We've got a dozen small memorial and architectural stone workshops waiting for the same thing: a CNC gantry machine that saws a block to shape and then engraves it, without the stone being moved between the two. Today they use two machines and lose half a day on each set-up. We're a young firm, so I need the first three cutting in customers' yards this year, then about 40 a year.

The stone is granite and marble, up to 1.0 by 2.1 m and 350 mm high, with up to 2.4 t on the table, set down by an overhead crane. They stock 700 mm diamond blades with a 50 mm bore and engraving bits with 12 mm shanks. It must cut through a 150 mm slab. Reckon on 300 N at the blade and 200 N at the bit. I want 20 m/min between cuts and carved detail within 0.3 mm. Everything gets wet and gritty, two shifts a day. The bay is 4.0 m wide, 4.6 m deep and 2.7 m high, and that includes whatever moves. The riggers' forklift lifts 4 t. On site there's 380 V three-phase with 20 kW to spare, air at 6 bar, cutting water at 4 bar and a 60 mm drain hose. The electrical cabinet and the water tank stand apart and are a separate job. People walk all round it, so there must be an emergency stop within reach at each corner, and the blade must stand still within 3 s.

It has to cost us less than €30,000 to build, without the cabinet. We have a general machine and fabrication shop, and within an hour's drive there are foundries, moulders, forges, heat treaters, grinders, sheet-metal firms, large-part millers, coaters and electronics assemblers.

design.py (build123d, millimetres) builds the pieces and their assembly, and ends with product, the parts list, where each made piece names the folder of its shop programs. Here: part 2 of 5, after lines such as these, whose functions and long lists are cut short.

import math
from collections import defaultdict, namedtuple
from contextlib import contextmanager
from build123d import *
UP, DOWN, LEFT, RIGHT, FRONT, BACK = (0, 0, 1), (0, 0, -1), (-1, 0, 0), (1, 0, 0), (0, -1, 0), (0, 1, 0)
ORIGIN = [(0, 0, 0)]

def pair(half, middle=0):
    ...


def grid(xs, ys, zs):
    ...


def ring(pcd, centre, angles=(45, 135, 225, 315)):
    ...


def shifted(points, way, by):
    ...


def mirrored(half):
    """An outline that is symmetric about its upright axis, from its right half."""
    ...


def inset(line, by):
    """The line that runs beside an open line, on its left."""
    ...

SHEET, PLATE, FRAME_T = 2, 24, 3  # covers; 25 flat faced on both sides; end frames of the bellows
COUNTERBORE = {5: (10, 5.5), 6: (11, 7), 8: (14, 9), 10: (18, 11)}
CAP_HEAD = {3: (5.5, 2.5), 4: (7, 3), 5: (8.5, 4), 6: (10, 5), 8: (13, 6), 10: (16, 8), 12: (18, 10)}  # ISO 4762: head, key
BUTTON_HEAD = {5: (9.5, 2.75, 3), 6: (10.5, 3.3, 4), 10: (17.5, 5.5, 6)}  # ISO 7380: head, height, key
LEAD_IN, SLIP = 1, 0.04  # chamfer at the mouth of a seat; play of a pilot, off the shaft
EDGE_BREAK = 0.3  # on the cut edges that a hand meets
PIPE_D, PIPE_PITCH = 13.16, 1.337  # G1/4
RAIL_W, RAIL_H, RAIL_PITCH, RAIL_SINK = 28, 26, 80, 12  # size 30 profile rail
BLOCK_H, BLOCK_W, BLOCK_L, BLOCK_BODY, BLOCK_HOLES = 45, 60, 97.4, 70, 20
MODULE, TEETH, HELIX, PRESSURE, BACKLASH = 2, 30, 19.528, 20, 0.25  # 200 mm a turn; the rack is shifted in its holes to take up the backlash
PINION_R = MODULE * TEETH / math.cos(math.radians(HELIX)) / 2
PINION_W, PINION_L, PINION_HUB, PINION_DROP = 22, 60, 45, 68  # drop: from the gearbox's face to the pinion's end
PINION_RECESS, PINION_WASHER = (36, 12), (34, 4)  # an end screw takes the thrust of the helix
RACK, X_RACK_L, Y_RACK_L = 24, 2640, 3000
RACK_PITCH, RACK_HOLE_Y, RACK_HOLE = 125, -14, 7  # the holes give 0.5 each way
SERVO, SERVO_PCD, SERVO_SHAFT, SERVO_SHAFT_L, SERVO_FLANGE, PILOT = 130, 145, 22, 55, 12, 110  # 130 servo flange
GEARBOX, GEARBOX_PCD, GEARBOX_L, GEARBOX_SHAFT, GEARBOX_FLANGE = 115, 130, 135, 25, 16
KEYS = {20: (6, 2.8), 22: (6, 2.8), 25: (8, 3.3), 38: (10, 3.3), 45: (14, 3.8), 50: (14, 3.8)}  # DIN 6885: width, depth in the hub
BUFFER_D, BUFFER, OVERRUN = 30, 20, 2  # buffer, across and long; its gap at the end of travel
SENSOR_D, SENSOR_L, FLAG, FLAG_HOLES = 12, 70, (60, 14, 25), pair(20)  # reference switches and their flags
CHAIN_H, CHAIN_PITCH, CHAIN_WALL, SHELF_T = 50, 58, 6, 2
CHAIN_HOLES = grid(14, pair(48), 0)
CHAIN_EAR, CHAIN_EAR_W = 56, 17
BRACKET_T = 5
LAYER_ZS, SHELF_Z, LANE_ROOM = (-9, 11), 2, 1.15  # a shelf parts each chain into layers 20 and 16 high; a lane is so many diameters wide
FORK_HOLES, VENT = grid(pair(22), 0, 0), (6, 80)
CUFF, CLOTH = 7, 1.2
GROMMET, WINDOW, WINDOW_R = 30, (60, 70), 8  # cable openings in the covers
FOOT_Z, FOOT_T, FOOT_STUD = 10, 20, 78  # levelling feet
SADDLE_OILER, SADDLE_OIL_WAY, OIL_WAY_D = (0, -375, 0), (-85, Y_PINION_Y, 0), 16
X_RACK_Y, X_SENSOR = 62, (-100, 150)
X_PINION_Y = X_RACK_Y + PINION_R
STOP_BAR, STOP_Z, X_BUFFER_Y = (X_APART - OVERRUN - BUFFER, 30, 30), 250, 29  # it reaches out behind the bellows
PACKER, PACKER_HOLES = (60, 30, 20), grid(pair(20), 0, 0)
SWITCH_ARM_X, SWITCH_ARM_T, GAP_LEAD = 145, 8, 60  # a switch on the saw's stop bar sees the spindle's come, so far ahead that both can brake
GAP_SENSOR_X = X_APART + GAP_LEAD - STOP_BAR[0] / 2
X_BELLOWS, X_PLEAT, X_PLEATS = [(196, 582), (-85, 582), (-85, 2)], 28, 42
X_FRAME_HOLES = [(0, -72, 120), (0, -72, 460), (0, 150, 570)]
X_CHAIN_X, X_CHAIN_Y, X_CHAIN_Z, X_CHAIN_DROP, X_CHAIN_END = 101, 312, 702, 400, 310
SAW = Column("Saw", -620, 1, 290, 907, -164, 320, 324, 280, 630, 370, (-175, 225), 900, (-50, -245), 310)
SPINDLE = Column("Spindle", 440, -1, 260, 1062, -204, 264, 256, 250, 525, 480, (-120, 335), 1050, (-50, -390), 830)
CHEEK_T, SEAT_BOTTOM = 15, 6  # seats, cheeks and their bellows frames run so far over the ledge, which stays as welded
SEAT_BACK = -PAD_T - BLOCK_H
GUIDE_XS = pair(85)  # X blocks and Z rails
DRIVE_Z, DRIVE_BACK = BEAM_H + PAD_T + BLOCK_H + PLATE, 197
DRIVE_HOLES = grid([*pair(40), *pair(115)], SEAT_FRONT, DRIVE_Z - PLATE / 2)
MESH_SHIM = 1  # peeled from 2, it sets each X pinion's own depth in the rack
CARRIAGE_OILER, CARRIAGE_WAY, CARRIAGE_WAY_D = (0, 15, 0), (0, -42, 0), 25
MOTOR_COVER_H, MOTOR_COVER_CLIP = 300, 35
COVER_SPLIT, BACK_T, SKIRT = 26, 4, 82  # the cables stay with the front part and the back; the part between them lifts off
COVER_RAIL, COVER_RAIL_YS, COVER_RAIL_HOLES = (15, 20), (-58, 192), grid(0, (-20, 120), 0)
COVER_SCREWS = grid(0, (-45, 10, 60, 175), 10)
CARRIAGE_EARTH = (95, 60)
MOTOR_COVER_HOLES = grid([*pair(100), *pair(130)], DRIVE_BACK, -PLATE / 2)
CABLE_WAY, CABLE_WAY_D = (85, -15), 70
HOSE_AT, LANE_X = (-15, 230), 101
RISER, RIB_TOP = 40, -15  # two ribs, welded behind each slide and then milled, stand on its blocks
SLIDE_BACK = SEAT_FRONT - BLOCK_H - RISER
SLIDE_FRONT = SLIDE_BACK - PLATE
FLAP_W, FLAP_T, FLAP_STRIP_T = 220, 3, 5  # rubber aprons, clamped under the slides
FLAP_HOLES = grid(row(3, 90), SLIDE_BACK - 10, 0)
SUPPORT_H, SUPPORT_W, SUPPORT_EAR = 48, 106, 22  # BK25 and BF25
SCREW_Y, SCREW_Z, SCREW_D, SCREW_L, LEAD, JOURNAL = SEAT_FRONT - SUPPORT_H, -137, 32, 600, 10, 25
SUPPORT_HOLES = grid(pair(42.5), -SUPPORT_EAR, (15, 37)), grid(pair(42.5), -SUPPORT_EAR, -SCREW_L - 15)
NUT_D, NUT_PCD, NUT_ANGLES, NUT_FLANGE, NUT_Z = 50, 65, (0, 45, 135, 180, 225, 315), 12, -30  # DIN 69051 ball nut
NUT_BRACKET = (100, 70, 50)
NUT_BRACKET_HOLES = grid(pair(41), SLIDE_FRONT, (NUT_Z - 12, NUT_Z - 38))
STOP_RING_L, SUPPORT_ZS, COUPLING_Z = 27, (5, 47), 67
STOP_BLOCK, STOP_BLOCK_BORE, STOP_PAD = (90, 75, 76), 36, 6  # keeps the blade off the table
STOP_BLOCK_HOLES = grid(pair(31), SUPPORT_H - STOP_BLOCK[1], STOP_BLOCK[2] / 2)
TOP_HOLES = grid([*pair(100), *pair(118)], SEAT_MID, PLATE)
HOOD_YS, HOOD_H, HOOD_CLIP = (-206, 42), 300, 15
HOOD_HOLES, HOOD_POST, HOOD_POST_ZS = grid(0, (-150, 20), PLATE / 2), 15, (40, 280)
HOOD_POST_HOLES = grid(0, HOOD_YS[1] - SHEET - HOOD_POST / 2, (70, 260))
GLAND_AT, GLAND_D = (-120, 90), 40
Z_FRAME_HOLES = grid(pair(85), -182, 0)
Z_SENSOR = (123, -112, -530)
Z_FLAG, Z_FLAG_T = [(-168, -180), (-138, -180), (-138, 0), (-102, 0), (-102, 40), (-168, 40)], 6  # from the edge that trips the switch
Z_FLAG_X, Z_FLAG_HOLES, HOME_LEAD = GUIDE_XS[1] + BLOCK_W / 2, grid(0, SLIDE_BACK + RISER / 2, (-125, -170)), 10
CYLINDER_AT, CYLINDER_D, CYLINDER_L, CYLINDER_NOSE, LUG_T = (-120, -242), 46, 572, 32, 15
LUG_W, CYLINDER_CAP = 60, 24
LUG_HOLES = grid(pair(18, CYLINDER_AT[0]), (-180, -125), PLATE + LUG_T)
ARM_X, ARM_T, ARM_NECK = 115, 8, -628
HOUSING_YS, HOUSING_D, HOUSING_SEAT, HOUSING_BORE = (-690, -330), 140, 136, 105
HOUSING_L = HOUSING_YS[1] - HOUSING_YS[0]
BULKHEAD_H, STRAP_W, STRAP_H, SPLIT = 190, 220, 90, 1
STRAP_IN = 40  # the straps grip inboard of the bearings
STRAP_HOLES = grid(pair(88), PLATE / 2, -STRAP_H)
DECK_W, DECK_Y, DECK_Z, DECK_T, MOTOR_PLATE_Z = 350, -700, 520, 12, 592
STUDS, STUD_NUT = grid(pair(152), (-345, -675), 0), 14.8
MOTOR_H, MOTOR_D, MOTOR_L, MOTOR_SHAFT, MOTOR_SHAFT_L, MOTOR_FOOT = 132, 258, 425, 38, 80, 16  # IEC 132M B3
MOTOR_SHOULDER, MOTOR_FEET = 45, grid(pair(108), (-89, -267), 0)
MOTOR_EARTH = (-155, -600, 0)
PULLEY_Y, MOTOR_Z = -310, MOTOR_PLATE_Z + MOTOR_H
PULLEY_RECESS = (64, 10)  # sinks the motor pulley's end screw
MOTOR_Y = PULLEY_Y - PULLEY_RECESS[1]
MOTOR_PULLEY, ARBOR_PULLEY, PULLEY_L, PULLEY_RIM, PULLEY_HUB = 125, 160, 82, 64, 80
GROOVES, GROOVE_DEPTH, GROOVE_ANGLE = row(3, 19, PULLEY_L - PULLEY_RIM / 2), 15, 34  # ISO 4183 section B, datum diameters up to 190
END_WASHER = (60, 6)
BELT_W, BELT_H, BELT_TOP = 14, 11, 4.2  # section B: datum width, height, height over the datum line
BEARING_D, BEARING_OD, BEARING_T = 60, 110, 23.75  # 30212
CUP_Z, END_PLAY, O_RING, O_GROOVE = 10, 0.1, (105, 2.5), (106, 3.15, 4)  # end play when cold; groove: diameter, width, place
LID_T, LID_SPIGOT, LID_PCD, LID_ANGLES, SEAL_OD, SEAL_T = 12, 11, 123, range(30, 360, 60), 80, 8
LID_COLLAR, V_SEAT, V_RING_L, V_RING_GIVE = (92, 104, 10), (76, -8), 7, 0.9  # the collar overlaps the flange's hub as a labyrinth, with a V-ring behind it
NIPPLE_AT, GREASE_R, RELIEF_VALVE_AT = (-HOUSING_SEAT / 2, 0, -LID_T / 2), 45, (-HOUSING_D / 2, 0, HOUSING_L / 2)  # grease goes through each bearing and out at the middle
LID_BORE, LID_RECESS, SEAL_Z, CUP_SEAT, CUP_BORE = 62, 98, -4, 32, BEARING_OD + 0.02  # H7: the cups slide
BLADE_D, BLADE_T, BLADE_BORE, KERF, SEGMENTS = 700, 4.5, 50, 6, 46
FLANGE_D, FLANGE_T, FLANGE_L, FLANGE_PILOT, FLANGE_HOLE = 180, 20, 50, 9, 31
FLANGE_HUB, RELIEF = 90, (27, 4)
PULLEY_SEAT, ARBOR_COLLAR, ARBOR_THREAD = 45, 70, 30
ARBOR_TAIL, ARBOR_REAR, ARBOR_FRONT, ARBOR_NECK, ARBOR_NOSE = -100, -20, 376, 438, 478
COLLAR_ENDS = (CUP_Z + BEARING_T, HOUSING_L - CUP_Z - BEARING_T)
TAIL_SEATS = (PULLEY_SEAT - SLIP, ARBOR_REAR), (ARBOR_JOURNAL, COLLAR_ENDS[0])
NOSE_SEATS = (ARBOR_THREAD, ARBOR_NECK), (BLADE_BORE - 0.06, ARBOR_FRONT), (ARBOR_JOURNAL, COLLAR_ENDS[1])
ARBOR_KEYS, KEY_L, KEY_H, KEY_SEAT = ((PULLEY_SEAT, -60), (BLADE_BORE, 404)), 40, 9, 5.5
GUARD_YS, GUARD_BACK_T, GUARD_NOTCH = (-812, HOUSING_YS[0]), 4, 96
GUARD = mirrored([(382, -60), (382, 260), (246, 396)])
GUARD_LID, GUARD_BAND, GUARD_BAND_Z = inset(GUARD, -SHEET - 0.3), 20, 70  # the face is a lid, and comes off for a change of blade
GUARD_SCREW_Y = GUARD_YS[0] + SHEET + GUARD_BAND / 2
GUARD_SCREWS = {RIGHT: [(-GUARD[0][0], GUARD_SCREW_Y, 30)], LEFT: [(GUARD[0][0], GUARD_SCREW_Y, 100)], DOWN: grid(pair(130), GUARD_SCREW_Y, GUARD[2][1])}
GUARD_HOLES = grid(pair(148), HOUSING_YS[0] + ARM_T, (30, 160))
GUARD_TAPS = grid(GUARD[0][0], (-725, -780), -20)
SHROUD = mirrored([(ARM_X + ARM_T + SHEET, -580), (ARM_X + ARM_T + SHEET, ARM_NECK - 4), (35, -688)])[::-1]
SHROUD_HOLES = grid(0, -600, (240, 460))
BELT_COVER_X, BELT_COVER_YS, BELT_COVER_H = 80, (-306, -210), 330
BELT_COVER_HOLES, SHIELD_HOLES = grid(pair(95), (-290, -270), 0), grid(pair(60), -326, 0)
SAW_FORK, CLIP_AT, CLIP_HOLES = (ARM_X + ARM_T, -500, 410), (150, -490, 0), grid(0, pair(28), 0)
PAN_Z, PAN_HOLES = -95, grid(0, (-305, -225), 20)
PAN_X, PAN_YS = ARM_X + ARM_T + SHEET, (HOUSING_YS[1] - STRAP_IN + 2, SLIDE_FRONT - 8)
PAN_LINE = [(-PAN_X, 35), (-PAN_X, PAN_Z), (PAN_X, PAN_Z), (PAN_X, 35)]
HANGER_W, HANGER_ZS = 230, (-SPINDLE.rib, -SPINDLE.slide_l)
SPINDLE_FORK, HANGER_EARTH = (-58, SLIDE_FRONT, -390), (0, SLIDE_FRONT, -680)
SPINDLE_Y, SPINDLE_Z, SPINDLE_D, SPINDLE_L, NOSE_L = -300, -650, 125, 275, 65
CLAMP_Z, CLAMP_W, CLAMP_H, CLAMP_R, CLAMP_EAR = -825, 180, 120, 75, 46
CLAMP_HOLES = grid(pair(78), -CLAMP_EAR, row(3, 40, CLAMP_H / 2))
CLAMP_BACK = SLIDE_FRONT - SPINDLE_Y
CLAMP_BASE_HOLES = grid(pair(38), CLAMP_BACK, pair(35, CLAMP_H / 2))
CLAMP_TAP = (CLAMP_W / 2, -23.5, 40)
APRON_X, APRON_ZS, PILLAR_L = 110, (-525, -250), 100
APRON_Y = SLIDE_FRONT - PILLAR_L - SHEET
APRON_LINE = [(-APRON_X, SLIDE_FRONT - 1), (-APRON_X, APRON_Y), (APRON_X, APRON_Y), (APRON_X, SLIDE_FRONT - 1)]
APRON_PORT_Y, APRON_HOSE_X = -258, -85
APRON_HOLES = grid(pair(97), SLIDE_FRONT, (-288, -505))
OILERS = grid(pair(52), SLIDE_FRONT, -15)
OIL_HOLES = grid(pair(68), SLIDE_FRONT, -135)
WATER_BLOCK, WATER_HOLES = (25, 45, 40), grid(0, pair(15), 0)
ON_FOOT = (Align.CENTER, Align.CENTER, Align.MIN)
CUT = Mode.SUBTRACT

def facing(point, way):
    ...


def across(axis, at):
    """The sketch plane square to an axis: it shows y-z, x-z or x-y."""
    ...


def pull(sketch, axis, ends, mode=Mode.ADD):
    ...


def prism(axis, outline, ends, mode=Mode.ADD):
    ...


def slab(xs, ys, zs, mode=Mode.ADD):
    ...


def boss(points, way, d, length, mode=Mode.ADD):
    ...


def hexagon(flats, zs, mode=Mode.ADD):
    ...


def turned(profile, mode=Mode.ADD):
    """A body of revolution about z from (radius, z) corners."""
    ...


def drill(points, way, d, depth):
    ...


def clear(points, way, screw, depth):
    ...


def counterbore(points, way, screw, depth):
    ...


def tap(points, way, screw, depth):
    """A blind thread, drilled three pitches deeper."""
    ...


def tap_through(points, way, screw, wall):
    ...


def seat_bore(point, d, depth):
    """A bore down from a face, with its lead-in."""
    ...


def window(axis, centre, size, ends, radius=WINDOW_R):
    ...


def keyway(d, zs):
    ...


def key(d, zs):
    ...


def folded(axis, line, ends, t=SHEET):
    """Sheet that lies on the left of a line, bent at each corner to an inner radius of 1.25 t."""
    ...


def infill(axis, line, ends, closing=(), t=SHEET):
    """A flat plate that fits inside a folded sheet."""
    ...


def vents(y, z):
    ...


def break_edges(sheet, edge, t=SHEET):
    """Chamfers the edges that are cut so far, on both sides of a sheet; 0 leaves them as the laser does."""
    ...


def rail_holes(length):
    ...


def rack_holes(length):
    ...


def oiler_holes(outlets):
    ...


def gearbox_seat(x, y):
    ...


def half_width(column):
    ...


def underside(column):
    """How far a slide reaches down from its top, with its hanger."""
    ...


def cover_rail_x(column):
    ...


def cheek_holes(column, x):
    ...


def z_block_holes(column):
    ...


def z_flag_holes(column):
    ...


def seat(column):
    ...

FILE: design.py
def cheek(column, side):
    """The left (-1) or right (1) wall of a column; its outer face is x = 0."""
    inward = (-side, 0, 0)
    with BuildPart() as plate:
        slab((0, -side * CHEEK_T), (column.cheek_y, SEAT_BACK), (SEAT_BOTTOM, column.top))
        counterbore(cheek_holes(column, 0), inward, 6, CHEEK_T)
        tap_through(X_FRAME_HOLES[:2], inward, 5, CHEEK_T)
        if side > 0:
            tap_through([(0, Z_SENSOR[1], column.top + Z_SENSOR[2])], inward, SENSOR_D, CHEEK_T)
    return plate.part


def drive_plate(column):
    with BuildPart() as plate:
        slab(pair(half_width(column)), (SEAT_BACK + MESH_SHIM, DRIVE_BACK), (-PLATE, 0))
        gearbox_seat(0, X_PINION_Y)
        tap_through([(column.side * X_SENSOR[0], X_SENSOR[1], 0)], DOWN, SENSOR_D, PLATE)
        tap([(x, SEAT_BACK + MESH_SHIM, -PLATE / 2) for x, _, _ in DRIVE_HOLES], BACK, 8, 18)
        tap(shifted(oiler_holes(5), CARRIAGE_OILER, 1), DOWN, 4, 10)
        drill([CARRIAGE_WAY], DOWN, CARRIAGE_WAY_D, PLATE)
        tap(MOTOR_COVER_HOLES, FRONT, 6, 16)
        tap([p for x in pair(cover_rail_x(column)) for p in shifted(COVER_RAIL_HOLES, RIGHT, x)] + [(column.side * CARRIAGE_EARTH[0], CARRIAGE_EARTH[1], 0)], DOWN, 6, 14)
        for x, way in zip(pair(half_width(column)), (RIGHT, LEFT)):
            tap(shifted(X_FRAME_HOLES[2:], (x, 0, -DRIVE_Z), 1), way, 5, 12)
    return plate.part


def top_plate(column):
    half = column.hood / 2 - SHEET
    with BuildPart() as plate:
        slab(pair(half), (HOOD_YS[0] + SHEET, HOOD_YS[1] - 3 * SHEET), (0, PLATE))
        seat_bore((0, SCREW_Y, PLATE), PILOT, PLATE)
        seat_bore((column.side * CABLE_WAY[0], CABLE_WAY[1], PLATE), CABLE_WAY_D, PLATE)
        tap_through(ring(SERVO_PCD, (0, SCREW_Y, PLATE)) + (shifted(LUG_HOLES, DOWN, LUG_T) if column is SAW else []), DOWN, 8, PLATE)
        counterbore(TOP_HOLES, DOWN, 8, PLATE)
        tap(Z_FRAME_HOLES, UP, 5, 12)
        for x, way in zip(pair(half), (RIGHT, LEFT)):
            tap(shifted(HOOD_HOLES, RIGHT, x), way, 5, 12)
    return plate.part


def slide(column):
    with BuildPart() as plate:
        slab(pair(column.slide_w / 2), (SLIDE_FRONT, SLIDE_BACK), (-column.slide_l, 0))
        counterbore(z_block_holes(column) + NUT_BRACKET_HOLES, BACK, 8, PLATE)
        tap(Z_FRAME_HOLES, DOWN, 5, 12)
        tap([p for at in OILERS for p in shifted(oiler_holes(3), at, 1)], BACK, 4, 10)
        drill(OIL_HOLES, BACK, OIL_WAY_D, PLATE)
    return plate.part


def rib(column, side):
    """The left (-1) or right (1) rib of a slide; the right one carries the flags."""
    with BuildPart() as bar:
        slab(pair(BLOCK_W / 2, side * GUIDE_XS[1]), (SLIDE_BACK, SLIDE_BACK + RISER), (-column.rib, RIB_TOP))
        clear(z_block_holes(column), BACK, 8, PLATE + RISER)
        drill(OIL_HOLES, BACK, OIL_WAY_D, PLATE + RISER)
        if side > 0:
            tap(z_flag_holes(column), LEFT, 5, 12)
    return bar.part


def hood_line():
    front, back = HOOD_YS
    return [(back, HOOD_H), (front + HOOD_CLIP, HOOD_H), (front, HOOD_H - HOOD_CLIP), (front, 0)]


def hood_front(column, edge):
    with BuildPart() as front:
        folded("x", hood_line(), pair(column.hood / 2))
        if column is SAW:
            slab(pair(LUG_W / 2 + 1, CYLINDER_AT[0]), pair(5, HOOD_YS[0]), (0, PLATE + LUG_T + 1), CUT)
        break_edges(front, edge)
    return front.part


def hood_corner(xs):
    front, clip = HOOD_YS[0], HOOD_CLIP + 2 * SHEET
    prism("x", [(front, HOOD_H), (front, HOOD_H - clip), (front + clip, HOOD_H)], xs, CUT)


def hood_back(column, edge):
    """The back of a hood, and the side that the conduit leaves by."""
    half, (front, back), s = column.hood / 2, HOOD_YS, column.side
    with BuildPart() as walls:
        folded("z", [(s * half, front + SHEET), (s * half, back), (-s * half, back)][::s], (0, HOOD_H - SHEET))
        hood_corner(pair(half))
        vents(back, 200)
        break_edges(walls, edge)
        clear(HOOD_HOLES, (s, 0, 0), 5, half)
        drill([(0, *GLAND_AT)], (s, 0, 0), GLAND_D + 0.5, half)
    return walls.part


def make_hood_side():
    with BuildPart() as side:
        slab(pair(SHEET / 2), (HOOD_YS[0] + SHEET, HOOD_YS[1] - SHEET), (0, HOOD_H - SHEET))
        hood_corner(pair(SHEET))
        clear(shifted(HOOD_HOLES + HOOD_POST_HOLES, RIGHT, SHEET / 2), LEFT, 5, SHEET)
    return side.part


def make_hood_post():
    with BuildPart() as post:
        slab(pair(HOOD_POST / 2), pair(HOOD_POST / 2, HOOD_POST_HOLES[0][1]), HOOD_POST_ZS)
        tap_through(shifted(HOOD_POST_HOLES, RIGHT, HOOD_POST / 2), LEFT, 5, HOOD_POST)
    return post.part


def motor_cover_line(column):
    half = half_width(column)
    return mirrored([(half, 0), (half, MOTOR_COVER_H - MOTOR_COVER_CLIP), (half - MOTOR_COVER_CLIP, MOTOR_COVER_H)])


def cover_screw_holes(column):
    half = half_width(column)
    clear(shifted(COVER_SCREWS, RIGHT, half), LEFT, 5, 2 * half)


def cable_cover(column, edge):
    with BuildPart() as cover:
        folded("y", motor_cover_line(column), (SEAT_BACK + 1, COVER_SPLIT))
        break_edges(cover, edge)
        cover_screw_holes(column)
        window("z", (column.side * (CABLE_WAY[0] - 15), CABLE_WAY[1]), WINDOW, pair(5, MOTOR_COVER_H))
        drill([(half_width(column), *HOSE_AT)], LEFT, GROMMET, 2 * half_width(column))
    return cover.part


def motor_cover(column, edge):
    with BuildPart() as cover:
        folded("y", motor_cover_line(column), (COVER_SPLIT + 1, DRIVE_BACK + BACK_T))
        break_edges(cover, edge)
        cover_screw_holes(column)
    return cover.part


def motor_cover_back(column, edge):
    line = inset(motor_cover_line(column), 0.5)
    half = line[0][0] - SHEET
    with BuildPart() as back:
        infill("y", line, (DRIVE_BACK, DRIVE_BACK + BACK_T), [(-half, -SKIRT), (half, -SKIRT)])  # the skirt guards the pinion
        vents(DRIVE_BACK, 220)
        break_edges(back, edge, BACK_T)
        clear(MOTOR_COVER_HOLES, BACK, 6, BACK_T)
        window("y", (column.side * LANE_X, X_CHAIN_Z - DRIVE_Z), WINDOW[::-1], pair(5, DRIVE_BACK))
    return back.part


def make_cover_rail():
    width, height = COVER_RAIL
    with BuildPart() as rail:
        slab(pair(width / 2), COVER_RAIL_YS, (0, height))
        clear(COVER_RAIL_HOLES, UP, 6, height)
        tap_through(shifted(COVER_SCREWS, RIGHT, width / 2), LEFT, 5, width)
    return rail.part


def make_z_flag():
    with BuildPart() as flag:
        prism("x", Z_FLAG, pair(Z_FLAG_T / 2))
        fillet(flag.edges().filter_by(Axis.X), 3)
        clear(shifted(Z_FLAG_HOLES, RIGHT, Z_FLAG_T / 2), LEFT, 5, Z_FLAG_T)
    return flag.part


def z_frame(column):
    with BuildPart() as frame:
        slab(pair(column.bellows / 2), (HOOD_YS[0], SLIDE_BACK), (0, FRAME_T))
        clear(Z_FRAME_HOLES, UP, 5, FRAME_T)
    return frame.part


def make_apron_strip():
    with BuildPart() as strip:
        slab(pair(FLAP_W / 2), (SLIDE_FRONT + FLAP_T + 1, SLIDE_BACK), (-FLAP_T - FLAP_STRIP_T, -FLAP_T))
        clear(FLAP_HOLES, DOWN, 5, FLAP_T + FLAP_STRIP_T)
    return strip.part


def make_saw_seat():
    return seat(SAW)


def make_spindle_seat():
    return seat(SPINDLE)


def make_saw_drive_plate():
    return drive_plate(SAW)


def make_spindle_drive_plate():
    return drive_plate(SPINDLE)


def make_saw_top_plate():
    return top_plate(SAW)


def make_spindle_top_plate():
    return top_plate(SPINDLE)


def make_saw_hood_front(edge=EDGE_BREAK):
    return hood_front(SAW, edge)


def make_spindle_hood_front(edge=EDGE_BREAK):
    return hood_front(SPINDLE, edge)


def make_saw_hood_back(edge=EDGE_BREAK):
    return hood_back(SAW, edge)


def make_spindle_hood_back(edge=EDGE_BREAK):
    return hood_back(SPINDLE, edge)


def make_saw_cable_cover(edge=EDGE_BREAK):
    return cable_cover(SAW, edge)


def make_spindle_cable_cover(edge=EDGE_BREAK):
    return cable_cover(SPINDLE, edge)


def make_saw_motor_cover(edge=EDGE_BREAK):
    return motor_cover(SAW, edge)


def make_spindle_motor_cover(edge=EDGE_BREAK):
    return motor_cover(SPINDLE, edge)


def make_saw_motor_cover_back(edge=EDGE_BREAK):
    return motor_cover_back(SAW, edge)


def make_spindle_motor_cover_back(edge=EDGE_BREAK):
    return motor_cover_back(SPINDLE, edge)


def make_saw_z_frame():
    return z_frame(SAW)


def make_spindle_z_frame():
    return z_frame(SPINDLE)


def make_saw_left_cheek():
    return cheek(SAW, -1)


def make_saw_right_cheek():
    return cheek(SAW, 1)


def make_spindle_left_cheek():
    return cheek(SPINDLE, -1)


def make_spindle_right_cheek():
    return cheek(SPINDLE, 1)


def make_saw_slide():
    with BuildPart() as plate:
        add(slide(SAW))
        tap(shifted(FLAP_HOLES, DOWN, underside(SAW)), UP, 5, 12)
    return plate.part


def make_spindle_slide():
    with BuildPart() as plate:
        add(slide(SPINDLE))
        tap(APRON_HOLES + shifted(FORK_HOLES, SPINDLE_FORK, 1), BACK, 5, 12)
    return plate.part


def make_saw_left_rib():
    return rib(SAW, -1)


def make_saw_right_rib():
    return rib(SAW, 1)


def make_spindle_left_rib():
    return rib(SPINDLE, -1)


def make_spindle_right_rib():
    return rib(SPINDLE, 1)


def make_stop_bar():
    length, depth, height = STOP_BAR
    with BuildPart() as bar:
        Box(*STOP_BAR)
        tap_through(shifted(PACKER_HOLES, FRONT, depth / 2), BACK, 8, depth)
        tap_through(shifted(PACKER_HOLES, (SWITCH_ARM_X, 0, height / 2), 1), DOWN, 8, height)
        tap([(length / 2, 0, 0)], LEFT, 8, 20)
    return bar.part


def make_packer():
    with BuildPart() as packer:
        Box(*PACKER, align=ON_FOOT)
        clear(PACKER_HOLES, UP, 8, PACKER[2])
    return packer.part


def make_switch_arm():
    reach = GAP_SENSOR_X - SWITCH_ARM_X
    with BuildPart() as arm:
        slab((-PACKER[0] / 2, reach + PACKER[1] / 2), pair(PACKER[1] / 2), (0, SWITCH_ARM_T))
        clear(PACKER_HOLES, UP, 8, SWITCH_ARM_T)
        tap_through([(reach, 0, 0)], UP, SENSOR_D, SWITCH_ARM_T)
    return arm.part


def make_x_frame():
    (back, top), (front, _), _ = X_BELLOWS
    with BuildPart() as frame:
        prism("x", [(back, top), (front, top), (front, SEAT_BOTTOM), (-50, SEAT_BOTTOM), (-50, 550), (back, 550)], pair(FRAME_T / 2))
        clear(shifted(X_FRAME_HOLES, RIGHT, FRAME_T / 2), LEFT, 5, FRAME_T)
    return frame.part


def make_x_chain_arm(edge=EDGE_BREAK):
    y, top = DRIVE_BACK + BACK_T, X_CHAIN_Z - CHAIN_H / 2 - DRIVE_Z
    with BuildPart() as arm:
        folded("x", [(X_CHAIN_Y + CHAIN_EAR + 2, top), (y, top), (y, -PLATE)], pair(27), BRACKET_T)
        break_edges(arm, edge, BRACKET_T)
        clear(grid(pair(15), y, -PLATE / 2), BACK, 6, BRACKET_T)
        clear([(0, X_CHAIN_Y + b, top) for _, b, _ in CHAIN_HOLES], DOWN, 6, BRACKET_T)
    return arm.part


def make_stop_block():
    width, depth, height = STOP_BLOCK
    with BuildPart() as block:
        slab(pair(width / 2), (SUPPORT_H - depth, SUPPORT_H), (0, height))
        seat_bore((0, 0, height), STOP_BLOCK_BORE, height)
        counterbore(STOP_BLOCK_HOLES, BACK, 10, depth)
    return block.part


def make_nut_bracket():
    width, depth, height = NUT_BRACKET
    face = SLIDE_BACK - SCREW_Y
    with BuildPart() as bracket:
        slab(pair(width / 2), (face, face + depth), (-height, 0))
        seat_bore((0, 0, 0), NUT_D, height)
        tap(ring(NUT_PCD, (0, 0, 0), NUT_ANGLES), DOWN, 8, 16)
        tap([(x, face, z - NUT_Z) for x, _, z in NUT_BRACKET_HOLES], BACK, 8, 17)
    return bracket.part


def make_cylinder_lug():
    with BuildPart() as lug:
        slab(pair(LUG_W / 2), (0, 135), (0, LUG_T))
        boss(ORIGIN, UP, LUG_W, LUG_T)
        drill(ORIGIN, UP, CYLINDER_NOSE + 0.5, LUG_T)
        clear([(x - CYLINDER_AT[0], y - CYLINDER_AT[1], 0) for x, y, _ in LUG_HOLES], UP, 8, LUG_T)
    return lug.part


# ---------------------------------------------------------------- Saw head
def make_saw_arm():
    front, top = HOUSING_YS[0], DECK_Z - DECK_T
    with BuildPart() as arm:
        prism("x", [(SLIDE_FRONT, 0), (SLIDE_FRONT, top), (ARM_NECK, top), (ARM_NECK, BULKHEAD_H), (front, BULKHEAD_H), (front, 0)], pair(ARM_T / 2))
        tap_through(shifted(SHROUD_HOLES + PAN_HOLES, RIGHT, ARM_T / 2), LEFT, 6, ARM_T)
        tap_through([(ARM_T / 2, SAW_FORK[1], SAW_FORK[2] + z) for z, _, _ in FORK_HOLES], LEFT, 5, ARM_T)
    return arm.part


def make_bulkhead(bore=HOUSING_SEAT):
    with BuildPart() as bulkhead:
        slab(pair(ARM_X), (0, PLATE), (SPLIT, BULKHEAD_H))
        drill(ORIGIN, BACK, bore, PLATE)
        tap(shifted(STRAP_HOLES, UP, STRAP_H + SPLIT), UP, 12, 24)
    return bulkhead.part


def make_guard_lug():
    with BuildPart() as lug:
        slab(pair(GUARD_HOLES[-1][0] - ARM_X - ARM_T), (0, ARM_T), (10, BULKHEAD_H - 10))
        clear([(0, 0, z) for _, _, z in GUARD_HOLES[:2]], BACK, 8, ARM_T)
    return lug.part


def make_housing_strap():
    with BuildPart() as strap:
        slab(pair(STRAP_W / 2), (0, PLATE), (-STRAP_H, -SPLIT))
        drill(ORIGIN, BACK, HOUSING_SEAT, PLATE)
        clear(STRAP_HOLES, UP, 12, STRAP_H)
    return strap.part


def make_deck(edge=EDGE_BREAK):
    with BuildPart() as deck:
        slab(pair(DECK_W / 2), (DECK_Y, SLIDE_FRONT), (-DECK_T, 0))
        window("z", (0, SLIDE_FRONT), (2 * BELT_COVER_X - 2 * SHEET, 2 * (SLIDE_FRONT - BELT_COVER_YS[0])), (-DECK_T, 0))
        break_edges(deck, edge, DECK_T)
        clear(STUDS, DOWN, 16, DECK_T)
        tap_through(BELT_COVER_HOLES + SHIELD_HOLES + shifted(CLIP_HOLES, CLIP_AT, 1), DOWN, 6, DECK_T)
        tap_through([(*CYLINDER_AT, 0)], DOWN, 12, DECK_T)
    return deck.part


def make_motor_plate(edge=EDGE_BREAK):
    with BuildPart() as plate:
        slab(pair(DECK_W / 2), (DECK_Y, MOTOR_Y), (-DECK_T, 0))
        fillet(plate.edges().filter_by(Axis.Z), 8)
        break_edges(plate, edge, DECK_T)
        clear(STUDS, DOWN, 16, DECK_T)
        clear(shifted(MOTOR_FEET, BACK, MOTOR_Y), DOWN, 10, DECK_T)
        tap_through([MOTOR_EARTH], DOWN, 6, DECK_T)
    return plate.part


def make_shroud():
    with BuildPart() as shroud:
        folded("z", SHROUD, (BULKHEAD_H + 2, DECK_Z - DECK_T - 8))
        clear(shifted(SHROUD_HOLES, LEFT, DECK_W / 2), RIGHT, 6, DECK_W)
    return shroud.part


def make_belt_cover():
    x, (front, back) = BELT_COVER_X, BELT_COVER_YS
    with BuildPart() as cover:
        folded("z", mirrored([(x, front), (x, back)]), (8, BELT_COVER_H))
        folded("y", [(x - SHEET, 20), (x - SHEET, 0), (x + 26, 0)], (front, back - 8))
        folded("y", [(-x - 26, 0), (SHEET - x, 0), (SHEET - x, 20)], (front, back - 8))
        clear(BELT_COVER_HOLES, UP, 6, SHEET)
    return cover.part


def make_belt_shield():
    """Closes the belt cover toward the motor, whose pulley hub drops into its slot."""
    ys, lowest = (BELT_COVER_YS[0] - FRAME_T, BELT_COVER_YS[0]), MOTOR_Z - DECK_Z - 25
    with BuildPart() as shield:
        folded("x", [(ys[1] - 30, 0), (ys[1], 0), (ys[1], BELT_COVER_H)], pair(BELT_COVER_X), FRAME_T)
        clear(SHIELD_HOLES, UP, 6, FRAME_T)
        drill([(0, ys[0], lowest)], BACK, PULLEY_HUB + 6, FRAME_T)
        slab(pair(PULLEY_HUB / 2 + 3), ys, (lowest, BELT_COVER_H), CUT)
    return shield.part


def make_belt_cover_lid():
    with BuildPart() as lid:
        infill("z", mirrored([(BELT_COVER_X, y) for y in BELT_COVER_YS]), (-SHEET, 0))
    return lid.part


def make_pulley_pan():
    with BuildPart() as pan:
        folded("y", PAN_LINE, PAN_YS)
        clear(shifted(PAN_HOLES, LEFT, DECK_W / 2), RIGHT, 6, DECK_W)
        drill([(0, HOUSING_YS[1] - NIPPLE_AT[2], PAN_Z)], UP, 20, SHEET)  # for the grease gun
    return pan.part


def make_pulley_pan_end():
    with BuildPart() as end:
        infill("y", [(x, min(z, -1)) for x, z in PAN_LINE], (-SHEET, 0))
    return end.part


def make_arbor_housing():
    outer, seat_r, bore, cup, depth = HOUSING_D / 2, HOUSING_SEAT / 2, HOUSING_BORE / 2, CUP_BORE / 2, CUP_SEAT
    end = [(bore, depth), (cup, depth), (cup, LEAD_IN), (cup + LEAD_IN, 0), (seat_r - LEAD_IN, 0), (seat_r, LEAD_IN), (seat_r, STRAP_IN + PLATE + 0.2), (outer, STRAP_IN + PLATE + 0.2)]
    with BuildPart() as housing:
        turned([*end, *[(r, HOUSING_L - z) for r, z in reversed(end)]])
        tap(ring(LID_PCD, (0, 0, 0), LID_ANGLES), UP, 6, 15)
        tap(ring(LID_PCD, (0, 0, HOUSING_L), LID_ANGLES), DOWN, 6, 15)
        tap_through([RELIEF_VALVE_AT], RIGHT, 6, outer)
    return housing.part

def steps(start, seats, spare):
    """The outline of a shaft from one end inward; seats: (diameter, station at which it ends), each with its lead-in."""
    way, outline = math.copysign(1, seats[0][1] - start), []
    for d, end in seats:
        stock = spare * (d != ARBOR_THREAD)
        outline += [(d / 2 - LEAD_IN, start), (d / 2 + stock, start + way * (LEAD_IN + stock)), (d / 2 + stock, end)]
        start = end
    return outline


def arbor_ends(spare=0):
    return steps(ARBOR_TAIL, TAIL_SEATS, spare), steps(ARBOR_NOSE, NOSE_SEATS, spare)


def make_arbor():
    tail, nose = arbor_ends()
    with BuildPart() as arbor:
        turned([(0, ARBOR_TAIL), *tail, *[(ARBOR_COLLAR / 2, z) for z in COLLAR_ENDS], *nose[::-1], (0, ARBOR_NOSE)])
        d, width = RELIEF
        turned([(d / 2, ARBOR_NECK), (ARBOR_THREAD / 2, ARBOR_NECK), (ARBOR_THREAD / 2, ARBOR_NECK + width), (d / 2, ARBOR_NECK + width)], CUT)
        for d, z in ARBOR_KEYS:
            with BuildSketch(Plane.YZ.offset(d / 2 - KEY_SEAT)):
                with Locations((0, z)):
                    SlotOverall(KEY_L, KEYS[d][0], rotation=90)
            extrude(amount=KEY_H, mode=CUT)
        tap([(0, 0, ARBOR_TAIL)], UP, 12, 28)
    return arbor.part


def make_bearing_lid():
    """Its spigot bears on the bearing's cup and carries an O-ring; the lip seal sits in its inner face, and the V-ring runs on its outer one."""
    spigot, seal, (inner, outer, collar), (v_d, v_z) = (BEARING_OD - SLIP) / 2, SEAL_OD / 2, LID_COLLAR, V_SEAT
    passage = HOUSING_SEAT / 2 - GREASE_R + 1.5
    with BuildPart() as lid:
        turned([(LID_BORE / 2, -LID_T), (HOUSING_SEAT / 2 - LEAD_IN, -LID_T), (HOUSING_SEAT / 2, LEAD_IN - LID_T), (HOUSING_SEAT / 2, 0), (spigot, 0),
                (spigot, LID_SPIGOT - LEAD_IN), (spigot - LEAD_IN, LID_SPIGOT), (LID_RECESS / 2, LID_SPIGOT), (LID_RECESS / 2, SEAL_Z + SEAL_T + LEAD_IN),
                (seal + LEAD_IN, SEAL_Z + SEAL_T + LEAD_IN), (seal, SEAL_Z + SEAL_T), (seal, SEAL_Z), (LID_BORE / 2, SEAL_Z)])
        turned([(inner / 2, -LID_T), (inner / 2, -LID_T - collar), (outer / 2, -LID_T - collar), (outer / 2, -LID_T)])
        drill([(0, 0, v_z)], DOWN, v_d, LID_T)
        d, width, z = O_GROOVE
        turned([(d / 2, z), (spigot, z), (spigot, z + width), (d / 2, z + width)], CUT)
        clear(ring(LID_PCD, (0, 0, 0), LID_ANGLES), DOWN, 6, LID_T)
        tap([NIPPLE_AT], RIGHT, 6, 8)
        drill([NIPPLE_AT], RIGHT, 5, passage)
        with Locations(facing(shifted([NIPPLE_AT], RIGHT, passage)[0], RIGHT)):
            Cone(2.5, 0, 1.5, align=ON_FOOT, mode=CUT)  # the drill's point
        drill([(-GREASE_R, 0, NIPPLE_AT[2])], UP, 2.5, LID_T)
    return lid.part


def flange_face():
    """The side of a flange that grips the blade: relieved, so that it bears at the rim."""
    return [(BLADE_BORE / 2, 1.5), (FLANGE_D / 2 - 20, 1.5), (FLANGE_D / 2 - 20, 0), (FLANGE_D / 2, 0)]


def flange_back(length):
    hub = [(FLANGE_HUB / 2, length - LEAD_IN), (FLANGE_HUB / 2 - LEAD_IN, length)] if length > FLANGE_T else []
    return [(FLANGE_D / 2, 12), (FLANGE_HUB / 2, FLANGE_T), *hub]


def make_outer_flange():
    """It is centred on the blade's seat; the nut bears on its web."""
    with BuildPart() as flange:
        turned([*flange_face(), *flange_back(FLANGE_T), (FLANGE_HOLE / 2, FLANGE_T), (FLANGE_HOLE / 2, FLANGE_PILOT), (BLADE_BORE / 2, FLANGE_PILOT)])
    return flange.part


def make_inner_flange():
    with BuildPart() as flange:
        turned([*flange_face(), *flange_back(FLANGE_L), (BLADE_BORE / 2 + LEAD_IN, FLANGE_L), (BLADE_BORE / 2, FLANGE_L - LEAD_IN)])
        keyway(BLADE_BORE, (0, FLANGE_L))
        drill([(-FLANGE_HUB / 2, 0, 35)], RIGHT, 12, FLANGE_HUB / 2)  # a hook spanner holds the arbor here
    return flange.part


def vee(depth):
    """Half the width of a belt's groove, so far below the rim."""
    return BELT_W / 2 + (BELT_TOP - depth) * math.tan(math.radians(GROOVE_ANGLE / 2))


def pulley(pitch_d, bore, recess=0):
    """Its hub is longer by the depth of the recess in its outer face."""
    rim = pitch_d / 2 + BELT_TOP
    with BuildPart() as wheel:
        boss([(0, 0, PULLEY_L)], DOWN, PULLEY_HUB, PULLEY_L + recess)
        boss([(0, 0, PULLEY_L)], DOWN, 2 * rim, PULLEY_RIM)
        for z in GROOVES:
            turned([(rim, z - vee(0)), (rim, z + vee(0)), (rim - GROOVE_DEPTH, z + vee(GROOVE_DEPTH)), (rim - GROOVE_DEPTH, z - vee(GROOVE_DEPTH))], CUT)
        turned([(0, -recess), (bore / 2 + LEAD_IN, -recess), (bore / 2, LEAD_IN - recess), (bore / 2, PULLEY_L), (0, PULLEY_L)], CUT)
        keyway(bore, (-recess, PULLEY_L))
        if recess:
            drill([(0, 0, PULLEY_L)], DOWN, *PULLEY_RECESS)
    return wheel.part


def make_motor_pulley():
    return pulley(MOTOR_PULLEY, MOTOR_SHAFT, PULLEY_RECESS[1])


def make_arbor_pulley():
    return pulley(ARBOR_PULLEY, PULLEY_SEAT)


def make_end_washer():
    with BuildPart() as washer:
        boss(ORIGIN, UP, *END_WASHER)
        clear(ORIGIN, UP, 12, END_WASHER[1])
    return washer.part


def guard_plate(outline, t, notch):
    with BuildPart() as plate:
        prism("y", outline, (0, t))
        fillet(plate.edges().filter_by(Axis.Y).filter_by_position(Axis.Z, 0, BLADE_D), 2.25 * SHEET)
        drill(ORIGIN, BACK, notch, t)
        slab(pair(notch / 2), (0, t), (outline[0][1], 0), CUT)
    return plate.part


def guard_screw_holes():
    for way, holes in GUARD_SCREWS.items():
        clear(shifted(holes, way, -2 * SHEET), way, 6, 3 * SHEET)


def make_guard_face(edge=EDGE_BREAK):
    with BuildPart() as face:
        add(guard_plate(GUARD_LID, SHEET, GUARD_NOTCH))
        break_edges(face, edge)
    return face.part


def make_guard_band():
    with BuildPart() as band:
        folded("y", [(GUARD_LID[0][0], GUARD_BAND_Z), *GUARD_LID[1:]], pair(GUARD_BAND / 2, GUARD_SCREW_Y))
        guard_screw_holes()
    return band.part


def make_guard_back():
    with BuildPart() as back:
        add(guard_plate(GUARD, GUARD_BACK_T, HOUSING_D))
        clear([(x, 0, z) for x, _, z in GUARD_HOLES], BACK, 8, GUARD_BACK_T)
    return back.part


def make_guard_rim():
    with BuildPart() as rim:
        folded("y", GUARD, (GUARD_YS[0] + SHEET, GUARD_YS[1] - GUARD_BACK_T))
        clear([p for at in GUARD_TAPS for p in shifted(WATER_HOLES, at, 1)], LEFT, 5, SHEET)
        guard_screw_holes()
    return rim.part


# ---------------------------------------------------------------- Spindle head
def make_hanger():
    with BuildPart() as hanger:
        slab(pair(HANGER_W / 2), (SLIDE_FRONT, SLIDE_BACK), HANGER_ZS)
        counterbore([(x, SLIDE_BACK, CLAMP_Z + z) for x, _, z in CLAMP_BASE_HOLES], FRONT, 10, PLATE)
        tap([HANGER_EARTH], BACK, 6, 12)
        tap(shifted(FLAP_HOLES, DOWN, underside(SPINDLE)), UP, 5, 12)
    return hanger.part


def make_clamp_base():
    with BuildPart() as base:
        slab(pair(CLAMP_W / 2), (SPLIT, CLAMP_BACK), (0, CLAMP_H))
        drill(ORIGIN, UP, SPINDLE_D, CLAMP_H)  # 125 mm spindle body
        tap(shifted(CLAMP_HOLES, BACK, CLAMP_EAR + SPLIT), BACK, 8, 20)
        tap(CLAMP_BASE_HOLES, FRONT, 10, 20)
    return base.part


def make_clamp_cap():
    with BuildPart() as cap:
        with BuildSketch() as section:
            Circle(CLAMP_R)
            Rectangle(CLAMP_W, 2 * CLAMP_EAR)
            split(bisect_by=Plane.XZ.offset(SPLIT), keep=Keep.TOP)
            fillet(section.vertices().filter_by_position(Axis.X, -CLAMP_R, CLAMP_R), 12)
            Circle(SPINDLE_D / 2, mode=CUT)  # 125 mm spindle body
        extrude(amount=CLAMP_H)
        clear(CLAMP_HOLES, BACK, 8, CLAMP_EAR)
        for side in (-1, 1):
            tap(shifted(WATER_HOLES, (side * CLAMP_TAP[0], *CLAMP_TAP[1:]), 1), (-side, 0, 0), 5, 12)
    return cap.part


def make_apron(edge=EDGE_BREAK):
    with BuildPart() as apron:
        folded("z", APRON_LINE, APRON_ZS)
        break_edges(apron, edge)
        clear([(x, APRON_Y, z) for x, _, z in APRON_HOLES], BACK, 5, SHEET)
    return apron.part


def make_apron_top():
    with BuildPart() as top:
        infill("z", APRON_LINE, (-SHEET, 0))
        drill([(0, APRON_PORT_Y, 0)], DOWN, GLAND_D + 0.5, SHEET)
        drill([(APRON_HOSE_X, APRON_PORT_Y, 0)], DOWN, GROMMET, SHEET)
    return top.part


def make_water_block():
    depth, width, height = WATER_BLOCK
    with BuildPart() as block:
        slab((0, depth), pair(width / 2), pair(height / 2))
        tap_through([(depth / 2, 0, height / 2)], DOWN, PIPE_D, height)  # G1/4
        clear(WATER_HOLES, RIGHT, 5, depth)
    return block.part


# ---------------------------------------------------------------- Bought parts: fasteners
def make_cap_screw(d, length):
    head, socket = CAP_HEAD[d]
    with BuildPart() as screw:
        turned([(0, -length), (d / 2, -length), (d / 2, 0), (head / 2, 0), (head / 2, d), (0, d)])
        hexagon(socket, (d / 2, d), CUT)
    return screw.part


def make_button_screw(d, length):
    head, height, socket = BUTTON_HEAD[d]
    with BuildPart() as screw:
        turned([(0, -length), (d / 2, -length), (d / 2, 0), (head / 2, 0), (head / 2, 0.8), (0.6 * d, height), (0, height)])
        hexagon(socket, (0.5, height), CUT)
    return screw.part


def make_hexagon_bolt(d, length):
    flats, height = {10: (16, 6.4), 12: (18, 7.5)}[d]
    with BuildPart() as bolt:
        hexagon(flats, (0, height))
        boss(ORIGIN, DOWN, d, length)
    return bolt.part


def make_nut(d, flats, height):
    with BuildPart() as nut:
        hexagon(flats, (0, height))
        drill(ORIGIN, UP, d, height)
    return nut.part


def make_lock_nut(d, flats, height):
    with BuildPart() as nut:
        hexagon(flats, (0, height))
        boss(ORIGIN, UP, 1.5 * d, height + 0.3 * d)
        drill(ORIGIN, UP, d, height + d)
    return nut.part


def make_pin(d, length, way):
    with BuildPart() as pin:
        boss(ORIGIN, way, d, length)
        chamfer(pin.edges().filter_by(GeomType.CIRCLE), 0.5)
    return pin.part


def make_ring(bore, d, length):
    with BuildPart() as collar:
        boss(ORIGIN, UP, d, length)
        drill(ORIGIN, UP, bore, length)
    return collar.part


EXTERNAL_CIRCLIP_T = 1.2  # ring thickness
EXTERNAL_CIRCLIP_LUG = 4.4  # height of the lugs, across the ring
EXTERNAL_CIRCLIP_B = 3  # ring's width opposite the gap
EXTERNAL_CIRCLIP_HOLE = 2  # plier holes
EXTERNAL_CIRCLIP_WIDE = 4  # width of a lug, along the ring
EXTERNAL_CIRCLIP_GROOVE = 23.9  # groove diameter
EXTERNAL_CIRCLIP_GAP = 4.2  # gap between the lugs, fitted


def make_external_circlip_ring():
    inner = EXTERNAL_CIRCLIP_GROOVE / 2  # it sits on the groove's floor
    across = EXTERNAL_CIRCLIP_GAP / 2 + EXTERNAL_CIRCLIP_WIDE / 2  # from the middle to a plier hole
    with BuildPart() as ring:
        with BuildSketch() as flat:
            with Locations((0, 0.2 * EXTERNAL_CIRCLIP_B)):
                Circle(inner + 0.8 * EXTERNAL_CIRCLIP_B)  # off centre: the ring thins towards its lugs
            with Locations((-across, -0.6 * inner), (across, -0.6 * inner)):
                Rectangle(EXTERNAL_CIRCLIP_WIDE, inner + EXTERNAL_CIRCLIP_LUG, align=(Align.CENTER, Align.MAX))
            Circle(inner + EXTERNAL_CIRCLIP_LUG, mode=Mode.INTERSECT)
            Circle(inner, mode=Mode.SUBTRACT)
            Rectangle(EXTERNAL_CIRCLIP_GAP, inner + 2 * EXTERNAL_CIRCLIP_LUG, align=(Align.CENTER, Align.MAX), mode=Mode.SUBTRACT)
            fillet(flat.vertices(), 0.15 * EXTERNAL_CIRCLIP_B)
            down = math.sqrt((inner + EXTERNAL_CIRCLIP_LUG - EXTERNAL_CIRCLIP_HOLE) ** 2 - across**2)
            with Locations((-across, -down), (across, -down)):
                Circle(EXTERNAL_CIRCLIP_HOLE / 2, mode=Mode.SUBTRACT)  # for the pliers
        extrude(amount=EXTERNAL_CIRCLIP_T)
    return ring.part


def make_standoff(d, flats, length):
    with BuildPart() as pillar:
        hexagon(flats, (0, length))
        boss(ORIGIN, DOWN, d, 2 * d)
        drill([(0, 0, length)], DOWN, d, 2 * d)
    return pillar.part


def make_arbor_key():
    with BuildPart() as feather:
        with BuildSketch(Plane.YZ):
            SlotOverall(KEY_L, KEYS[BLADE_BORE][0], rotation=90)
        extrude(amount=KEY_H)
    return feather.part


# ---------------------------------------------------------------- Bought parts: guides and drives
def rail_section(play):
    w, waist = RAIL_W / 2 + play, 10.25 + play
    return mirrored([(w, 0), (w, 12), (waist, 15), (waist, 18), (w, 21), (w, RAIL_H + play)])


def make_rail(length):
    with BuildPart() as rail:
        prism("x", rail_section(0), pair(length / 2))
        clear(grid(rail_holes(length), 0, RAIL_H), DOWN, 8, RAIL_H)
        drill(grid(rail_holes(length), 0, RAIL_H), DOWN, COUNTERBORE[8][0], RAIL_SINK)
    return rail.part


def make_block():
    with BuildPart() as block:
        slab(pair(BLOCK_BODY / 2), pair(BLOCK_W / 2), (6, BLOCK_H))
        slab(pair(BLOCK_L / 2), pair(BLOCK_W / 2 - 1), (6, BLOCK_H - 2))  # end caps with wipers
        prism("x", rail_section(0.1), pair(BLOCK_L), CUT)
        drill(grid(pair(BLOCK_HOLES), pair(BLOCK_HOLES), BLOCK_H), DOWN, 8, 12)
    return block.part


def make_rack(length):
    """Its pitch line is y = 0; a gap lies at x = 0, half-way up."""
    pitch, lean = 2 * math.pi * PINION_R / TEETH, math.tan(math.radians(HELIX))
    slope, count = math.tan(math.radians(PRESSURE)) / math.cos(math.radians(HELIX)), round(length / pitch / 2) + 1
    heights = (-1, MODULE), (-1, -1.25 * MODULE), (1, -1.25 * MODULE), (1, MODULE)
    teeth = [(k * pitch - lean * RACK / 2 + side * (pitch / 4 + y * slope), y) for k in range(-count, count + 1) for side, y in heights]
    with BuildPart() as rack:
        outline = Face(Wire.make_polygon([*teeth, (teeth[-1][0], MODULE - RACK), (teeth[0][0], MODULE - RACK)]))
        extrude(outline, amount=RACK * math.hypot(1, lean), dir=Vector(lean, 0, 1).normalized())
        slab(pair(length / 2), pair(2 * RACK), pair(2 * RACK), Mode.INTERSECT)
        drill(rack_holes(length), DOWN, RACK_HOLE, RACK)
        drill(rack_holes(length), DOWN, *COUNTERBORE[6])
    return rack.part


def make_mesh_shim():
    with BuildPart() as shim:
        slab(pair(SPINDLE.seat / 2), (0, MESH_SHIM), (-PLATE, 0))
        clear([(x, 0, -PLATE / 2) for x, _, _ in DRIVE_HOLES], BACK, 8, MESH_SHIM)
    return shim.part


def flange(size, zs, clip):
    half = size / 2
    prism("z", mirrored([(half - clip, -half), (half, clip - half), (half, half - clip), (half - clip, half)]), zs)


def servo_sockets(length):
    """Power socket on the stator and feedback socket on the encoder's cap."""
    return [(0, SERVO / 2 + 18, length - 52), (0, SERVO / 2 + 18, length - 16)]


def make_servo(length):
    with BuildPart() as case:
        flange(SERVO, (0, SERVO_FLANGE), 6)
        flange(SERVO, (SERVO_FLANGE, length - 32), 38)
        boss([(0, 0, length)], DOWN, 100, 32)  # encoder cap
        boss(ORIGIN, DOWN, PILOT - SLIP, 6)
        clear(ring(SERVO_PCD, (0, 0, 0)), UP, 8, SERVO_FLANGE)
        boss(servo_sockets(length), FRONT, 26, 40)
        drill([(0, 0, -6)], UP, SERVO_SHAFT + 0.1, length - 10)
        drill([(0, 0, 20)], UP, 66, length - 60)
    return case.part


def make_servo_rotor(length):
    with BuildPart() as rotor:
        boss([(0, 0, -SERVO_SHAFT_L)], UP, SERVO_SHAFT, SERVO_SHAFT_L + length - 20)
        boss([(0, 0, 20.1)], UP, 65, length - 60.2)
        key(SERVO_SHAFT, (2 - SERVO_SHAFT_L, -22))
    return rotor.part


def make_gearbox():
    with BuildPart() as case:
        flange(GEARBOX, (0, GEARBOX_FLANGE), 5)
        boss(ORIGIN, UP, GEARBOX - 1, GEARBOX_L)
        flange(SERVO, (GEARBOX_L - 45, GEARBOX_L), 6)
        boss(ORIGIN, DOWN, PILOT - SLIP, 5)
        turned([(0, -5), (17.55, -5), (17.55, 20), (45, 20), (45, 60), (23, 60), (23, 122), (16, 122), (16, 128), (PILOT / 2, 128), (PILOT / 2, GEARBOX_L), (0, GEARBOX_L)], CUT)
        tap_through(ring(GEARBOX_PCD, (0, 0, 0)), UP, 8, GEARBOX_FLANGE)
        drill(ring(SERVO_PCD, (0, 0, GEARBOX_L)), DOWN, 8, 18)
    return case.part


def make_gearbox_output():
    shoulder, end = PINION_L - PINION_DROP, PINION_RECESS[1] + 1 - PINION_DROP
    with BuildPart() as carrier:
        turned([(0, end), (GEARBOX_SHAFT / 2 - 0.01, end), (GEARBOX_SHAFT / 2 - 0.01, shoulder), (17.5, shoulder), (17.5, 20.1), (44, 20.1), (44, 59.9), (0, 59.9)])
        key(GEARBOX_SHAFT, (end + 2, shoulder - 2))
        drill([(0, 0, end)], UP, 10, 22)
    return carrier.part


def make_gearbox_input():
    with BuildPart() as sun:
        boss([(0, 0, 60.1)], UP, 45.9, 61.8)
        drill([(0, 0, 78)], UP, SERVO_SHAFT, 50)
        keyway(SERVO_SHAFT, (78, 128))
    return sun.part


def make_ball_screw():
    with BuildPart() as screw:
        turned([(0, -SCREW_L - 20), (JOURNAL / 2, -SCREW_L - 20), (JOURNAL / 2, -SCREW_L), (SCREW_D / 2, -SCREW_L), (SCREW_D / 2, 0), (JOURNAL / 2, 0), (JOURNAL / 2, 65), (10, 65), (10, 95), (0, 95)])
        key(20, (69, 93))
        turned([(r, -SCREW_L - z) for r, z in ((11.95, 15), (13, 15), (13, 16.3), (11.95, 16.3))], CUT)  # DIN 471 groove
    return screw.part


def make_ball_nut():
    with BuildPart() as nut:
        boss(ORIGIN, UP, 80, NUT_FLANGE)
        slab(pair(40), pair(31), (0, NUT_FLANGE), Mode.INTERSECT)
        boss(ORIGIN, DOWN, NUT_D - SLIP, 78)
        clear(ring(NUT_PCD, (0, 0, 0), NUT_ANGLES), UP, 8, NUT_FLANGE)
        drill([(0, 0, NUT_FLANGE)], DOWN, SCREW_D + 0.1, 90)
    return nut.part


def support(zs, holes, room):
    with BuildPart() as unit:
        slab(pair(SUPPORT_W / 2), (-SUPPORT_EAR, SUPPORT_H), zs)
        slab(pair(32), (-32, 0), zs)
        counterbore(holes, BACK, 10, SUPPORT_EAR + SUPPORT_H)
        turned(room, CUT)
    return unit.part


def make_fixed_support():
    return support(SUPPORT_ZS, SUPPORT_HOLES[0], [(0, 0), (18, 0), (18, 11), (22, 11), (22, 41), (18, 41), (18, 50), (0, 50)])


def make_fixed_support_rings():
    with BuildPart() as rings:
        turned([(JOURNAL / 2, 0), (17, 0), (17, 11.05), (21.95, 11.05), (21.95, 40.95), (17, 40.95), (17, 49), (JOURNAL / 2, 49)])
    return rings.part


def make_floating_support():
    top = -SCREW_L
    return support((top - 30, top), SUPPORT_HOLES[1], [(0, top), (20, top), (20, top - 30), (0, top - 30)])


def make_coupling():
    with BuildPart() as coupling:
        turned([(10, 0), (27.5, 0), (27.5, 29), (24, 29), (24, 41), (27.5, 41), (27.5, 74), (SERVO_SHAFT / 2, 74), (SERVO_SHAFT / 2, 35), (10, 35)])
        keyway(20, (0, 30))
        keyway(SERVO_SHAFT, (38, 74))
    return coupling.part


def make_buffer():
    with BuildPart() as buffer:
        boss(ORIGIN, UP, BUFFER_D, BUFFER)
        boss(ORIGIN, DOWN, 8, 18)
    return buffer.part


def make_levelling_foot():
    """Its stud swivels in the pad, and is turned by the hexagon at its top."""
    with BuildPart() as foot:
        boss(ORIGIN, UP, 100, FOOT_Z - 2)
        boss(ORIGIN, UP, 20, FOOT_STUD)
        hexagon(14, (FOOT_STUD, FOOT_STUD + 12))
    return foot.part


def make_cylinder_head():
    with BuildPart() as head:
        turned([(8.05, -27), (CYLINDER_NOSE / 2, -27), (CYLINDER_NOSE / 2, 0), (CYLINDER_D / 2 + 1, 0), (CYLINDER_D / 2 + 1, CYLINDER_CAP), (20, CYLINDER_CAP), (20, CYLINDER_CAP + 10), (8.05, CYLINDER_CAP + 10)])
    return head.part


def make_cylinder_cap():
    with BuildPart() as cap:
        boss(ORIGIN, UP, CYLINDER_D + 2, CYLINDER_CAP)
        boss(ORIGIN, DOWN, 40, 10)
    return cap.part


def make_piston_rod():
    with BuildPart() as rod:
        turned([(0, -DECK_T), (6, -DECK_T), (6, 14), (8, 14), (8, 735), (19.95, 735), (19.95, 760), (0, 760)])
    return rod.part


# ---------------------------------------------------------------- Bought parts: bellows and cable chains
def make_bellows(axis, line, depth, pleats, length):
    """Pleated cloth with a cuff at each end; line is the outer fold."""
    stations = [(0, 0, CUFF), (CUFF, 0, CUFF), *[(CUFF + (length - 2 * CUFF) * k / (2 * pleats), depth * (k % 2), CLOTH) for k in range(1, 2 * pleats)], (length - CUFF, 0, CUFF), (length, 0, CUFF)]
    with BuildPart() as bellows:
        add(Solid.make_loft([across(axis, s) * Wire.make_polygon([*inset(line, fold), *inset(line, fold + t)[::-1]]) for s, fold, t in stations], ruled=True), clean=False)
    return bellows.part


def make_rail_apron(column):
    """Rubber sheet, bent under a slide; it hangs as far as the raised head leaves the rails bare."""
    bare = column.rail - column.drop + column.range[1] - underside(column)
    with BuildPart() as apron:
        slab(pair(FLAP_W / 2), (SLIDE_FRONT, SLIDE_BACK), (-FLAP_T, 0))
        slab(pair(FLAP_W / 2), (SLIDE_FRONT, SLIDE_FRONT + FLAP_T), (-bare, 0))
        clear(FLAP_HOLES, DOWN, 5, FLAP_T)
    return apron.part


def loop_pins(loop):
    """Where the pins of a chain's upper run and bend lie, from its moving end."""
    sag = math.radians(loop.sag)
    wide = (loop.drop - loop.radius * (1 + math.cos(sag))) / (1 - math.cos(sag))
    with BuildLine(mode=Mode.PRIVATE) as path:
        Line((0, 0), (loop.straight, 0))
        droop = JernArc((loop.straight, 0), (1, 0), wide, -loop.sag)
        JernArc(droop @ 1, droop % 1, loop.radius, loop.sag - 180)
    wire = path.wire()
    links = round(wire.length / CHAIN_PITCH)
    pins = [(p.X, p.Y) for p in (wire @ (k / links) for k in range(links + 1))]
    return [(0, 0), (pins[1][0], 0), *pins[2:], (pins[-1][0] - CHAIN_PITCH, -loop.drop)]


def make_chain(pins, width, hand):
    """Links from pin to pin; the first is the end connector, with its threaded inserts."""
    links = [(Location(((a[0] + b[0]) / 2, (a[1] + b[1]) / 2), math.degrees(math.atan2(b[1] - a[1], b[0] - a[0]))), math.dist(a, b)) for a, b in zip(pins, pins[1:])]
    with BuildPart() as chain:
        with BuildSketch(mode=Mode.PRIVATE) as cheeks:
            for place, length in links:
                with Locations(place):
                    Polygon(*mirrored([(length / 2 - 6, -CHAIN_H / 2), (length / 2 - 0.5, 0), (length / 2 - 2, CHAIN_H / 2)]), align=None)
                    Circle(8, mode=CUT)
            with Locations(*pins[1:-1]):
                Circle(18)
        with BuildSketch(mode=Mode.PRIVATE) as stays:
            with Locations(*[place * Pos(0, z) for place, _ in links[1:] for z in pair((CHAIN_H - CHAIN_WALL) / 2 - 0.5)]):
                Rectangle(20, CHAIN_WALL - 1)
            with Locations(*[place * Pos(0, hand * SHELF_Z) for place, _ in links[1::2]]):
                Rectangle(20, SHELF_T)
        for side in (-1, 1):
            pull(cheeks.sketch, "y", (side * width / 2, side * (width / 2 - CHAIN_WALL)))
        pull(stays.sketch, "y", pair(width / 2 - CHAIN_WALL + 1))
        for side, level, _ in grid((-1, 1), (-1, 1), 0):
            slab((7, 30), (side * (CHAIN_EAR - CHAIN_EAR_W), side * max(CHAIN_EAR, width / 2 - 1)), (level * CHAIN_H / 2, level * (CHAIN_H / 2 - CHAIN_WALL)))
        drill(shifted(CHAIN_HOLES, UP, CHAIN_H / 2), DOWN, 6, CHAIN_H)
    return chain.part


def make_loop(loop):
    return make_chain(loop_pins(loop), loop.width, loop.hand)


def make_lower_run(loop, behind):
    """The part of a chain that lies in its trough; its fixed end is so far behind the moving end."""
    length = loop_pins(loop)[-1][0] + behind
    links = round(length / CHAIN_PITCH)
    return make_chain([(length * k / links, 0) for k in range(links + 1)], loop.width, -loop.hand)
